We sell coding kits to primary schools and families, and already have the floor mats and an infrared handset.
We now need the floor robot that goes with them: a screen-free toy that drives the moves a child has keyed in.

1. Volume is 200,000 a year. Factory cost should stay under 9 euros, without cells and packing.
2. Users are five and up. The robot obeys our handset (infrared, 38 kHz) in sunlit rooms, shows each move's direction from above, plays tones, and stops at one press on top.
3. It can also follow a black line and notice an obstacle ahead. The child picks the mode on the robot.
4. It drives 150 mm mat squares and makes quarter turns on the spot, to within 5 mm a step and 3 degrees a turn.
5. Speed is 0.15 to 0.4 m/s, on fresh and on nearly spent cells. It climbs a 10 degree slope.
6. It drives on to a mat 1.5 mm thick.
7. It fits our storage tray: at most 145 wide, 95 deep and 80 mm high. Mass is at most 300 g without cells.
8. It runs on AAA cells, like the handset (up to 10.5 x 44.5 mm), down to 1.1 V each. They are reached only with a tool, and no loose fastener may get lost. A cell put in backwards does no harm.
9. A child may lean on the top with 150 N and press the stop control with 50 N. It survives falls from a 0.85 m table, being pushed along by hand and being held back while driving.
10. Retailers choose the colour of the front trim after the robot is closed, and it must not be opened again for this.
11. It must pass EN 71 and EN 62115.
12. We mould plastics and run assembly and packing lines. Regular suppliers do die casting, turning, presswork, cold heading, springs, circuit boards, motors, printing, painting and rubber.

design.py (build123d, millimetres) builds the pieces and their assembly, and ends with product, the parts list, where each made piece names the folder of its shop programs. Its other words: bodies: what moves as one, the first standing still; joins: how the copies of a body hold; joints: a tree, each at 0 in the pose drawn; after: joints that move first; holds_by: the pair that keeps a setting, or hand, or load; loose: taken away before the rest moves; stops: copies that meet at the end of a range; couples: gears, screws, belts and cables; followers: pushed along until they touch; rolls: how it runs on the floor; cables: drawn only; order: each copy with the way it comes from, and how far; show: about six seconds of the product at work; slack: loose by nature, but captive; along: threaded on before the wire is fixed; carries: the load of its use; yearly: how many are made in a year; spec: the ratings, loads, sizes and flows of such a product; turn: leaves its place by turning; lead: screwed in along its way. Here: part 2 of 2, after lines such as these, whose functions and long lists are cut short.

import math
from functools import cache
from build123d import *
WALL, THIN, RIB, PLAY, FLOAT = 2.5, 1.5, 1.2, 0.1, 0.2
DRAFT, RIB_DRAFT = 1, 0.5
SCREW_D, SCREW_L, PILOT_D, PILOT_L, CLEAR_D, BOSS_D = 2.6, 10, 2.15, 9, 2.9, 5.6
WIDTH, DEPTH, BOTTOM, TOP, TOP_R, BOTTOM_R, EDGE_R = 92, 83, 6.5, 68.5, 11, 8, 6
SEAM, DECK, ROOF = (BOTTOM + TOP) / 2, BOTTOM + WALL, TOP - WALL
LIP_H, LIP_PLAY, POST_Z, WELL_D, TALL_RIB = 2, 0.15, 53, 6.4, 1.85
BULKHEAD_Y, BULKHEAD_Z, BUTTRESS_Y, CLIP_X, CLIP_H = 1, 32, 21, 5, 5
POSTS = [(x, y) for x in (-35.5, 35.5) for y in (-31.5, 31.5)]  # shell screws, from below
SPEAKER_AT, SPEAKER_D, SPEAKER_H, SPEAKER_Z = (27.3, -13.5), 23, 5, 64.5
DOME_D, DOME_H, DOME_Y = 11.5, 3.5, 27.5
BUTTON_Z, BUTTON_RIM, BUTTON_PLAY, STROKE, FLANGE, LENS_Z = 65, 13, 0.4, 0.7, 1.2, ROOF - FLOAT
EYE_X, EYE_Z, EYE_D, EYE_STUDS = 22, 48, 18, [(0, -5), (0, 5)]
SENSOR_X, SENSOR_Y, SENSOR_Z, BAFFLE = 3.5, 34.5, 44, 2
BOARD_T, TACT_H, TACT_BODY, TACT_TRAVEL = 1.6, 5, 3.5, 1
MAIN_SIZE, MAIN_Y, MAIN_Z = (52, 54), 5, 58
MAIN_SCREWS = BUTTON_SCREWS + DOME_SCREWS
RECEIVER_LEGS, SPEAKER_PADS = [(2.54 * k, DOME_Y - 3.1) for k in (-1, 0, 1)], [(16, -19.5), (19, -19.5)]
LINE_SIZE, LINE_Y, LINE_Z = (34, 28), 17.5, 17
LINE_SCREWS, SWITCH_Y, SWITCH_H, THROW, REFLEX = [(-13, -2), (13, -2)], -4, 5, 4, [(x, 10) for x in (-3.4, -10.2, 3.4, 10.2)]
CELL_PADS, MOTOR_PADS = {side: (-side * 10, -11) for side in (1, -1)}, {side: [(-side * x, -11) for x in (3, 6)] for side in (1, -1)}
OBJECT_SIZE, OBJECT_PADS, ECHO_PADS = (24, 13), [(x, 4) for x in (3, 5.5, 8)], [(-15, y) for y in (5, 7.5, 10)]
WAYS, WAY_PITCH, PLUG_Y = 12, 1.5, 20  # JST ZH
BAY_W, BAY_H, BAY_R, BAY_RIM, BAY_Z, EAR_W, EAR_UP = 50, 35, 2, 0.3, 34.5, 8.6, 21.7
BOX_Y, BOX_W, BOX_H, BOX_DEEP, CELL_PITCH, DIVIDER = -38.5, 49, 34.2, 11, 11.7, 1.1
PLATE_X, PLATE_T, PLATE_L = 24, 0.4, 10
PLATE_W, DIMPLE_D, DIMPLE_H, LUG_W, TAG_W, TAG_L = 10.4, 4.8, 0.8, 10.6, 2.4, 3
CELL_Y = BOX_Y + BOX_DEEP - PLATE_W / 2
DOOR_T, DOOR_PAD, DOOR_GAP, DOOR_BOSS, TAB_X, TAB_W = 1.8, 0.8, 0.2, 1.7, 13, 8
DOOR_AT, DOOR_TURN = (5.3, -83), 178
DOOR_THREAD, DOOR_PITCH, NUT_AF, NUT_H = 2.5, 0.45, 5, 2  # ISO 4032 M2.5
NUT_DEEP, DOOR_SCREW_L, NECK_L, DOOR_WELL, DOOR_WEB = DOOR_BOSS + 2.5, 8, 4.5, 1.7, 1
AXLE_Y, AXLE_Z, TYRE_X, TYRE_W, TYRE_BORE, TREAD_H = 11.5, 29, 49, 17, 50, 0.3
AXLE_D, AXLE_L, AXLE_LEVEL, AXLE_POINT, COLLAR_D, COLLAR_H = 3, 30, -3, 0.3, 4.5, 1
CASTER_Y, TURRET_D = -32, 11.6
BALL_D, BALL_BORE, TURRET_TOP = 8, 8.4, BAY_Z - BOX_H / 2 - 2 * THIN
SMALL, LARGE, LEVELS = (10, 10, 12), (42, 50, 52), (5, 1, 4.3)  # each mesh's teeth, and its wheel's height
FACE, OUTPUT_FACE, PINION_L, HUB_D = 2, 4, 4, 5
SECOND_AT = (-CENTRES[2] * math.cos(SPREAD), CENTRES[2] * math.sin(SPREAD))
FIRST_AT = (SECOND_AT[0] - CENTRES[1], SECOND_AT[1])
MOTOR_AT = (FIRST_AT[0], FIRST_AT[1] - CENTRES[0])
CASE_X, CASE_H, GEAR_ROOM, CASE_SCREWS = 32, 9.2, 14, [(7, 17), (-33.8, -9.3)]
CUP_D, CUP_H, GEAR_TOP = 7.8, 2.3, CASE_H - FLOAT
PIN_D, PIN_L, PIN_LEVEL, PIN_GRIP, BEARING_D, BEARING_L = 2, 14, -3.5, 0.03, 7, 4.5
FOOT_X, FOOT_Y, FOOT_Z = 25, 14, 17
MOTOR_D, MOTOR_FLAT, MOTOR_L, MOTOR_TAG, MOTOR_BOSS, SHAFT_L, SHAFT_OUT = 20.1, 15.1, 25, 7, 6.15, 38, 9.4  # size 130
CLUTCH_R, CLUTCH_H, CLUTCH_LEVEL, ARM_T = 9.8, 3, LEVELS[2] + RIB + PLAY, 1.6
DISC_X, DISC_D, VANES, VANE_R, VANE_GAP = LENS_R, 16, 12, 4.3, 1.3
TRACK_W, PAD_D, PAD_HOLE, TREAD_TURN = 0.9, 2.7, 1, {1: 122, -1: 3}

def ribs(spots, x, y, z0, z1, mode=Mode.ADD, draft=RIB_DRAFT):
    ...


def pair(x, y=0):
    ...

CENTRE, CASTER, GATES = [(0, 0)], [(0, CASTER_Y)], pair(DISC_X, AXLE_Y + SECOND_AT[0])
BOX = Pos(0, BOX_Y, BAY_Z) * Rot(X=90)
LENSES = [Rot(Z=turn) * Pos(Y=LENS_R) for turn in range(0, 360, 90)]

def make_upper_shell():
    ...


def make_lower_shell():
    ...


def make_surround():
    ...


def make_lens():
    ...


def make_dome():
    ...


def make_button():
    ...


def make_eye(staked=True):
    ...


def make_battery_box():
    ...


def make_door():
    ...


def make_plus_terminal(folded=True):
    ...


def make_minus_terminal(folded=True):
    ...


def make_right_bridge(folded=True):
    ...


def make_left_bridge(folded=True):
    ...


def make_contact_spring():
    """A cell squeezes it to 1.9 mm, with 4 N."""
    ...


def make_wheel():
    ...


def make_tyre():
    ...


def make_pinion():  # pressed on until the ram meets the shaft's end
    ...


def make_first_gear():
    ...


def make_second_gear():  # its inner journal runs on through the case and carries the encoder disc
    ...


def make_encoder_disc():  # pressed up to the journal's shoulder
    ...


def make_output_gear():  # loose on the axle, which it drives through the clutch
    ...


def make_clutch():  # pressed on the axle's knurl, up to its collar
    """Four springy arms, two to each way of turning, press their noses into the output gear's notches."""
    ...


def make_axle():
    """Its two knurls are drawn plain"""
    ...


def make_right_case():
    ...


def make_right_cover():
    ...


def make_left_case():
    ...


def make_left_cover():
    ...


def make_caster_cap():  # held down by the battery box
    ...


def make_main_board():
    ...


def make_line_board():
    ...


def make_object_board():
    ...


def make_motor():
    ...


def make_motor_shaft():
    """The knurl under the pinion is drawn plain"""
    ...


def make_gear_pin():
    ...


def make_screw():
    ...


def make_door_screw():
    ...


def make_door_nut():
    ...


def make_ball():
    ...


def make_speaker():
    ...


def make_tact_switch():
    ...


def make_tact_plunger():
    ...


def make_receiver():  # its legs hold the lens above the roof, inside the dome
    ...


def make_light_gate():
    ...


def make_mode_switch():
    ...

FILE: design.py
def make_mode_slider():
    with BuildPart() as slider:
        ribs(CENTRE, 3, 3, 1, SWITCH_H + 7, draft=0)
    return slider.part


def drive(side, level=0, at=(0, 0)):
    """A place in the right (1) or left (-1) gearbox, z outward."""
    return Pos(side * (CASE_X + level), AXLE_Y + at[0], AXLE_Z + at[1]) * Rot(Z=90 * side) * Rot(X=90)

def bay(side, row):
    """A place at the right (1) or left (-1) end of a cell, z toward it."""
    return Plane((side * PLATE_X, CELL_Y, BAY_Z + row * CELL_PITCH), (0, 0, -side), (-side, 0, 0)).location


SIDES = (1, -1)
FLIP = Rot(X=180)
DOOR = Pos(DOOR_AT) * Rot(Z=DOOR_TURN)
MAIN = Pos(Z=MAIN_Z - BOARD_T)
LINE = Pos(0, LINE_Y, LINE_Z + BOARD_T) * Rot(Y=180)
OBJECT = Pos(0, SENSOR_Y, SENSOR_Z) * Rot(X=-90)
NOSE = Pos(0, DEPTH / 2, SEAM) * Rot(X=DRAFT - 90)

if __name__ == "__main__":
    lens, eye, spring, screw, pin = make_lens(), make_eye(), make_contact_spring(), make_screw(), make_gear_pin()
    motor, shaft, pinion, first, second = make_motor(), make_motor_shaft(), make_pinion(), make_first_gear(), make_second_gear()
    output, clutch, disc, gate = make_output_gear(), make_clutch(), make_encoder_disc(), make_light_gate()
    axle, wheel, tyre = make_axle(), make_wheel(), make_tyre()
    assembly = Compound(children=[
        Location() * make_lower_shell(),  # Lower shell-1
        Location() * make_upper_shell(),  # Upper shell-1
        Location() * make_surround(),  # Surround-1
        *[Pos(Z=LENS_Z) * place * lens for place in LENSES],  # Lens
        Pos(0, DOME_Y, MAIN_Z) * make_dome(),  # Dome-1
        Pos(Z=BUTTON_Z) * make_button(),  # Button-1
        *[NOSE * Pos(at) * eye for at in pair(EYE_X, SEAM - EYE_Z)],  # Eye
        BOX * make_battery_box(),  # Battery box-1
        BOX * Pos(0, EAR_UP, -NUT_DEEP - NUT_H) * make_door_nut(),  # Door nut-1
        bay(-1, 1) * make_plus_terminal(),  # Plus terminal-1
        bay(1, 0) * make_right_bridge(),  # Right bridge-1
        bay(-1, 0) * make_left_bridge(),  # Left bridge-1
        bay(1, -1) * make_minus_terminal(),  # Minus terminal-1
        *[bay(side, row) * Pos(Z=PLATE_T) * spring for side, row in ((1, 1), (-1, 0), (1, -1))],  # Contact spring
        DOOR * make_door(),  # Door-1
        DOOR * Pos(0, EAR_UP, DOOR_WELL) * FLIP * make_door_screw(),  # Door screw-1
        drive(1) * make_right_case(),  # Right gear case-1
        drive(-1) * make_left_case(),  # Left gear case-1
        drive(1, CASE_H) * make_right_cover(),  # Right gear cover-1
        drive(-1, CASE_H) * make_left_cover(),  # Left gear cover-1
        *[drive(side, -THIN, MOTOR_AT) * motor for side in SIDES],  # Motor
        *[drive(side, SHAFT_OUT - THIN - SHAFT_L, MOTOR_AT) * shaft for side in SIDES],  # Motor shaft
        *[drive(side, SHAFT_OUT - THIN - PINION_L, MOTOR_AT) * pinion for side in SIDES],  # Pinion
        *[drive(side, 0, FIRST_AT) * first for side in SIDES],  # First gear
        *[drive(side, 0, SECOND_AT) * second for side in SIDES],  # Second gear
        *[drive(side, DISC_X - CASE_X, SECOND_AT) * disc for side in SIDES],  # Encoder disc
        *[drive(side) * output for side in SIDES],  # Output gear
        *[drive(side, CLUTCH_LEVEL) * clutch for side in SIDES],  # Clutch
        *[drive(side, PIN_LEVEL, FIRST_AT) * pin for side in SIDES],  # Gear pin
        *[drive(side, AXLE_LEVEL) * axle for side in SIDES],  # Axle
        *[drive(side, TYRE_X - CASE_X) * wheel for side in SIDES],  # Wheel
        *[drive(side, TYRE_X - CASE_X) * Rot(Z=TREAD_TURN[side]) * tyre for side in SIDES],  # Tyre
        Pos(0, CASTER_Y, BALL_D / 2) * make_ball(),  # Caster ball-1
        Pos(0, CASTER_Y, BALL_D) * make_caster_cap(),  # Caster cap-1
        MAIN * make_main_board(),  # Main board-1
        Pos(Z=MAIN_Z) * make_tact_switch(),  # Tactile switch-1
        Pos(Z=MAIN_Z) * make_tact_plunger(),  # Switch plunger-1
        Pos(Z=MAIN_Z) * make_receiver(),  # Receiver-1
        *[MAIN * Pos(at) * gate for at in GATES],  # Light gate
        LINE * make_line_board(),  # Line board-1
        LINE * Pos(0, SWITCH_Y, BOARD_T) * make_mode_switch(),  # Mode switch-1
        LINE * Pos(THROW / 2, SWITCH_Y, BOARD_T) * make_mode_slider(),  # Mode slider-1
        OBJECT * make_object_board(),  # Object board-1
        Pos(*SPEAKER_AT, SPEAKER_Z) * make_speaker(),  # Speaker-1
        *[drive(side, CASE_H + THIN - CUP_H, at) * screw for side in SIDES for at in CASE_SCREWS],  # Screw
        *[Pos(side * FOOT_X, FOOT_Y, FOOT_Z + WALL) * screw for side in SIDES],  # Screw
        *[LINE * Pos(at) * FLIP * screw for at in LINE_SCREWS],  # Screw
        *[MAIN * Pos(at) * FLIP * screw for at in MAIN_SCREWS],  # Screw
        *[Pos(*at, POST_Z - WALL) * FLIP * screw for at in POSTS],  # Screw
    ])


def made(name, material, finish, **more):
    return {name: {"folder": name.lower().replace(" ", "_"), "material": material, "finish": finish, **more}}


def copies(name, first, last):
    return [f"{name}-{n}" for n in range(first, last + 1)]


def put(names, way, travel):
    return {"put": [names] if isinstance(names, str) else names, "from": way, "travel": travel}


def move(seconds, joints):
    return {"move": joints, "seconds": seconds}


def screwed(travel):
    return {"door screw.slide": travel, "door screw.turn": 360 * travel / DOOR_PITCH}


def lead(place, at, reach=-5):
    """A pad or tag, and a point off it that its wire passes."""
    return [(place * Pos(*at, z)).position for z in (0, reach)]


def clip(side, deep):
    """Two points that lead a wire through a slit of the bulkhead."""
    return [(side * CLIP_X, BULKHEAD_Y + y, BULKHEAD_Z - deep) for y in (-2, 2)]


def wire(colour, start, via, end):
    route = [Vector(point) for point in (*start, *via, *end[::-1])]
    ways = [(b - a).normalized() for a, b in zip(route[:1] + route, route[1:] + route[-1:])]
    return {"d": 1, "finish": f"{colour} plastic", "through": [["frame", point, way] for point, way in zip(route, ways)]}


TAG = Pos(0, -PLATE_W / 2 - THIN - 1.5 * PLATE_T, -TAG_L / 2) * Rot(X=-90)
SHUT = BOX * Pos(Z=DOOR_T + DOOR_PAD) * Rot(Y=180) * DOOR.inverse()
HEEL = DOOR * Pos(0, DOOR_GAP - BAY_H / 2, -3)  # swung about this point, the tabs pass over the sill and drop behind it
LIFT = (SHUT * HEEL).position - HEEL.position

SKEW = math.tan(math.radians(180 - DOOR_TURN) / 2)
WEB = (DOOR * Pos(0, EAR_UP, DOOR_WELL + DOOR_WEB / 2)).position  # the screw is driven through it once, and is then captive
UNDONE = DOOR_WEB - NECK_L  # the screw floats 3.5 mm in the door, and leaves the nut after 2.9
STEP = 360 * math.prod(LARGE) / math.prod(SMALL)  # the motor's angle for one turn of its wheel
BLUE, MOTOR = "#35b8dc plastic", "DC motor size 130, 4.5 V 1.1 W, 4.4 ohm, 9000 rpm, knurled shaft"
TACT, SLIDE = "tactile switch 6 x 6 x 5, rubber dome, 1.6 N, 50 mA, closes at 0.3 of 1 mm", "slide switch 2P3T with detents, 1 A"
UP, DOWN, FRONT, REAR = [0, 0, 1], [0, 0, -1], [0, 1, 0], [0, -1, 0]
DRIVES = [(1, 1, "Right"), (2, -1, "Left")]
TRAIN = [("motor", "Pinion", MOTOR_AT), ("first gear", "First gear", FIRST_AT), ("second gear", "Second gear", SECOND_AT), ("wheel", "Output gear", (0, 0))]
PRESSED = [("Pinion", "Motor shaft"), ("Encoder disc", "Second gear"), ("Clutch", "Axle"), ("Wheel", "Axle"), ("Tyre", "Wheel")]

product = {
    "name": "Coding robot", "yearly": 200000,
    "pieces": {
        **made("Lower shell", "ABS", BLUE), **made("Upper shell", "ABS", BLUE), **made("Surround", "ABS", "#ff8508 plastic"),
        **made("Lens", "PC", "#a48a7a translucent plastic"), **made("Dome", "PC", "#40200f translucent plastic"),  # an infrared-passing grade
        **made("Button", "ABS", BLUE), **made("Eye", "ABS", "white plastic", set=True),
        **made("Battery box", "ABS", BLUE), **made("Door", "ABS", BLUE), **made("Contact spring", "spring steel", "nickel"),
        **made("Plus terminal", "steel DC01", "nickel", set=True), **made("Minus terminal", "steel DC01", "nickel", set=True),
        **made("Right bridge", "steel DC01", "nickel", set=True), **made("Left bridge", "steel DC01", "nickel", set=True),
        **made("Right gear case", "ABS", "black plastic"), **made("Left gear case", "ABS", "black plastic"),
        **made("Right gear cover", "ABS", "black plastic"), **made("Left gear cover", "ABS", "black plastic"),
        **made("Pinion", "acetal (POM)", "white plastic"), **made("First gear", "PA6", "white plastic"),
        **made("Second gear", "acetal (POM)", "white plastic"), **made("Output gear", "PA6", "white plastic"),
        **made("Clutch", "acetal (POM)", "white plastic", flexible=True), **made("Encoder disc", "ABS", "black plastic"),
        **made("Axle", "bolt steel 23MnB4", "nickel"), **made("Wheel", "ABS", "#2f8f3a plastic"), **made("Tyre", "TPE", "#f0c0a0 rubber"),
        **made("Caster cap", "acetal (POM)", "white plastic"),
        **made("Main board", "FR4", "green"), **made("Line board", "FR4", "green"), **made("Object board", "FR4", "green"),
        "Motor": {"bought": MOTOR, "finish": "zinc steel", "grams": 16},
        "Motor shaft": {"bought": MOTOR, "finish": "steel", "grams": 1},
        "Tactile switch": {"bought": TACT, "finish": "black plastic"},
        "Switch plunger": {"bought": TACT, "finish": "black plastic"},
        "Receiver": {"bought": "infrared receiver module 38 kHz, top view, 2.5 to 5.5 V", "finish": "black plastic"},
        "Light gate": {"bought": "photo interrupter ITR9608-F", "finish": "black plastic", "grams": 0.7},
        "Mode switch": {"bought": SLIDE, "finish": "zinc steel", "grams": 1},
        "Mode slider": {"bought": SLIDE, "finish": "black plastic"},
        "Speaker": {"bought": "film speaker 23 mm, 8 ohm 0.25 W", "finish": "black plastic", "grams": 4},
        "Gear pin": {"bought": f"ISO2338 {PIN_D}x{PIN_L}"},
        "Caster ball": {"bought": f"BALL {BALL_D}"},
        "Screw": {"bought": f"TAPPING {SCREW_D}x{SCREW_L}"},
        "Door nut": {"bought": "ISO4032 M2.5"},
        "Door screw": {"bought": "captive screw M2.5 x 8, thread 3.5 long, pan head 4.5 x 1.7", "material": "steel", "finish": "nickel",
                       "threads": [{"male": True, "d": DOOR_THREAD, "pitch": DOOR_PITCH, "from": [0, 0, -NECK_L], "to": [0, 0, -DOOR_SCREW_L]}]},
    },
    "bodies": {
        "frame": ["Lower shell-1"], "button": ["Button-1"], "plunger": ["Switch plunger-1"], "slider": ["Mode slider-1"], "ball": ["Caster ball-1"],
        "door": ["Door-1"], "door screw": ["Door screw-1"],
        **{f"{hand} motor": [f"Motor shaft-{n}", f"Pinion-{n}"] for n, _, hand in DRIVES},
        **{f"{hand} first gear": [f"First gear-{n}"] for n, _, hand in DRIVES},
        **{f"{hand} second gear": [f"Second gear-{n}", f"Encoder disc-{n}"] for n, _, hand in DRIVES},
        **{f"{hand} wheel": [f"{name}-{n}" for name in ("Axle", "Clutch", "Output gear", "Wheel", "Tyre")] for n, _, hand in DRIVES},
    },
    "joins": [
        *[[name, "Upper shell-1", "stake"] for name in copies("Eye", 1, 2)],
        ["Speaker-1", "Upper shell-1", "glue"], ["Surround-1", "Upper shell-1", "snap"],
        ["Contact spring-1", "Right bridge-1", "crimp"], ["Contact spring-2", "Left bridge-1", "crimp"], ["Contact spring-3", "Minus terminal-1", "crimp"],
        *[[name, "Main board-1", "solder"] for name in ("Tactile switch-1", "Receiver-1", *copies("Light gate", 1, 2))],
        ["Mode switch-1", "Line board-1", "solder"], ["Door nut-1", "Battery box-1", "press"],
        *[[f"{name}-{n}", f"{hand} gear case-1", "press"] for n, _, hand in DRIVES for name in ("Motor", "Gear pin")],
        # Hubs are pressed on knurls or a flat; the tyres are stretched on
        *[[f"{a}-{n}", f"{b}-{n}", "press"] for n in (1, 2) for a, b in PRESSED],
    ],
    "joints": [
        *[{"name": f"{hand} {stage}", "type": "hinge", "on": "frame", "moves": f"{hand} {stage}", "at": drive(side, LEVELS[1], at).position, "axis": [1, 0, 0]}
          for _, side, hand in DRIVES for stage, _, at in TRAIN],
        {"name": "button", "type": "slide", "on": "frame", "moves": "button", "at": [0, 0, ROOF], "axis": DOWN, "range": [-BUTTON_PLAY, STROKE]},
        {"name": "plunger", "type": "slide", "on": "frame", "moves": "plunger", "at": [0, 0, MAIN_Z + 2], "axis": DOWN, "range": [0, TACT_TRAVEL]},
        {"name": "mode", "type": "slide", "on": "frame", "moves": "slider", "at": [-THROW / 2, LINE_Y + SWITCH_Y, LINE_Z - 2], "axis": [1, 0, 0], "range": [0, THROW],
         "holds_by": ["Mode switch-1", "Mode slider-1"]},
        # A hand lifts the door, hooks its tabs in and swings it shut
        {"name": "door", "type": "turn-slide", "on": "frame", "moves": "door", "at": HEEL.position, "axis": LIFT.normalized(), "about": [-1, SKEW, SKEW],
         "range": {"slide": [0, LIFT.length], "turn": [0, 90]}, "after": {"door.slide": LIFT.length, "door screw.slide": UNDONE}, "loose": True},
        # The screw's neck turns and slides in the door; with the door shut, its thread draws in the nut
        {"name": "door screw", "type": "turn-slide", "on": "door", "moves": "door screw", "at": WEB, "axis": UP,
         "range": {"slide": [UNDONE, 0], "turn": [360 * UNDONE / DOOR_PITCH, 0]}, "after": {"door.slide": LIFT.length}, "holds_by": ["Door screw-1", "Door nut-1"]},
        {"name": "caster", "type": "ball", "on": "frame", "moves": "ball", "at": [0, CASTER_Y, BALL_D / 2], "axis": [1, 0, 0], "slack": True},
    ],
    "stops": [{"joint": "button", "at": -BUTTON_PLAY, "between": ["Button-1", "Upper shell-1"]},
              {"joint": "button", "at": STROKE, "between": ["Button-1", "Main board-1"]}],
    "followers": [{"joint": "plunger", "between": ["Switch plunger-1", "Button-1"], "toward": -1}],
    "couples": [{"follows": f"{hand} {b[0]}", "drive": f"{hand} {a[0]}", "ratio": -small / large, "between": [f"{b[1]}-{n}", f"{a[1]}-{n}"]}
                for n, _, hand in DRIVES for a, b, small, large in zip(TRAIN, TRAIN[1:], SMALL, LARGE)],
    "rolls": {"along": FRONT, "wheels": [["Right wheel", "Tyre-1"]], "driven_by": "Right wheel"},
    "cables": [  # cells, motors and object board are wired to the line board, in the open lower shell
        *[wire(colour, lead(bay(side, -side) * TAG, (0, 0), -1.5), [(side * 10, -23, 40), (side * CLIP_X, -12, 42), *clip(side, 1)], lead(LINE, CELL_PADS[side]))
          for colour, side in (("red", -1), ("black", 1))],
        *[wire(colour, lead(drive(side, -THIN - MOTOR_L - 2.4, MOTOR_AT) * Rot(Y=90 * side), (0, tag), 5), clip(side, deep), lead(LINE, pad))
          for side in SIDES for colour, tag, deep, pad in zip(("red", "blue"), (-MOTOR_TAG, MOTOR_TAG), (4, 2.5), MOTOR_PADS[side])],
        *[wire(colour, lead(OBJECT, a), [], lead(LINE, b)) for colour, a, b in zip(("red", "black", "white"), OBJECT_PADS, ECHO_PADS)],
        *[wire("white", lead(Pos(*SPEAKER_AT, SPEAKER_Z - SPEAKER_H / 2), tag, -8), [], lead(MAIN, pad)) for tag, pad in zip(((0, -9), (2.5, -7)), SPEAKER_PADS)],
        # Only a ribbon with a plug at each end crosses the seam, folded ahead of the encoders
        *[wire("grey", lead(LINE, (-x, PLUG_Y - LINE_Y), -8), [(x, PLUG_Y + ahead, z) for ahead, z in ((-7, 31), (-7, 35), (11, 42), (11, 46))], lead(MAIN, (x, PLUG_Y), -7))
          for x in (WAY_PITCH * (k - (WAYS - 1) / 2) for k in range(WAYS))],
    ],
    "order": [  # gears are greased before their cover goes on, and the ribbon is plugged in before the top
        {"put": ["Lower shell-1"]}, put("Caster ball-1", UP, 50), put("Caster cap-1", UP, 50),
        {"group": "line board", "steps": [{"put": ["Line board-1"]}, put(["Mode switch-1", "Mode slider-1"], DOWN, 10)]},
        put("@line board", UP, 55), put(copies("Screw", 7, 8), UP, 50),
        *[step for n, side, hand in DRIVES for out, inward in [([side, 0, 0], [-side, 0, 0])] for step in (
            {"group": f"{hand} axle", "steps": [{"put": [f"Axle-{n}"]}, put(f"Clutch-{n}", inward, 15), put(f"Output gear-{n}", inward, 15)]},
            {"group": f"{hand} wheel", "steps": [{"put": [f"Wheel-{n}"]}, put(f"Tyre-{n}", out, 20)]},
            {"group": f"{hand} gearbox", "steps": [
                {"put": [f"{hand} gear case-1"]}, put(f"Gear pin-{n}", out, 20), put([f"Motor-{n}", f"Motor shaft-{n}"], inward, 30), put(f"Pinion-{n}", out, 12),
                put(f"Second gear-{n}", out, 25), put(f"First gear-{n}", out, 20), put(f"@{hand} axle", out, 20), put(f"{hand} gear cover-1", out, 35),
                put(copies("Screw", 2 * n - 1, 2 * n), out, 30), put(f"Encoder disc-{n}", inward, 30), put(f"@{hand} wheel", out, 20)]},
            put(f"@{hand} gearbox", UP, 50), put(f"Screw-{4 + n}", UP, 50))],
        *[{"group": plate, "steps": [{"put": [f"Contact spring-{n}"]}, put(f"{plate}-1", [side, 0, 0], 10)]}
          for n, plate, side in ((1, "Right bridge", 1), (2, "Left bridge", -1), (3, "Minus terminal", 1))],
        {"group": "battery box", "steps": [{"put": ["Battery box-1"]}, put("Door nut-1", FRONT, 12), put("Plus terminal-1", REAR, 20),
                                           put("@Right bridge", REAR, 20), put("@Left bridge", REAR, 20), put("@Minus terminal", REAR, 20)]},
        put("@battery box", UP, 50), put("Object board-1", UP, 30),
        {"group": "main board", "steps": [{"put": ["Main board-1"]}, put(["Tactile switch-1", "Switch plunger-1"], UP, 10), put("Receiver-1", UP, 10),
                                          put(copies("Light gate", 1, 2), DOWN, 10)]},
        {"group": "top", "steps": [
            {"put": ["Upper shell-1"]}, put(copies("Lens", 1, 4) + ["Dome-1"], DOWN, 45), put(copies("Eye", 1, 2), FRONT, 10),
            put(["Button-1", "Speaker-1"], DOWN, 40), put("@main board", DOWN, 40), put(copies("Screw", 9, 12), DOWN, 40)]},
        put("@top", UP, 40), put(copies("Screw", 13, 16), DOWN, 60),
        put("Surround-1", UP, 40),
        {"group": "door", "steps": [{"put": ["Door-1"]}, {**put("Door screw-1", DOWN, 10), "lead": DOOR_PITCH, "at": WEB}]}, put("@door", UP, 10),
    ],
    "show": [move(0.6, {"door.slide": LIFT.length, **screwed(UNDONE)}), move(0.6, {"door.turn": 90}), move(0.4, screwed(0)),
             move(0.2, {"mode": THROW / 2}), move(0.2, {"button": STROKE}), move(0.2, {"button": 0}), {"light": True, "seconds": 0.8},
             *[move(1.6, {"Right motor": angle, "Left motor": angle}) for angle in (STEP, 0)]],
    "carries": [{"on": ["Upper shell-1"], "newtons": 150}],  # a child leans on it
    "spec": {"size": [2 * (TYRE_X + TYRE_W), None, TOP + DOME_H], "grams": 250, "volts": 4.5, "watts": 4,
             "loads": [{"joint": "button", "newtons": 50}, {"on": "Dome-1", "newtons": 150, "way": DOWN}],
             "work": [*[{"drive": f"{hand} motor", "by": "motor", "out": f"{hand} wheel", "newtons": 15, "rated": 1} for _, _, hand in DRIVES],
                      {"drive": "button", "by": "finger", "out": "plunger", "travel": 0.25, "newtons": 1.6}]},
}
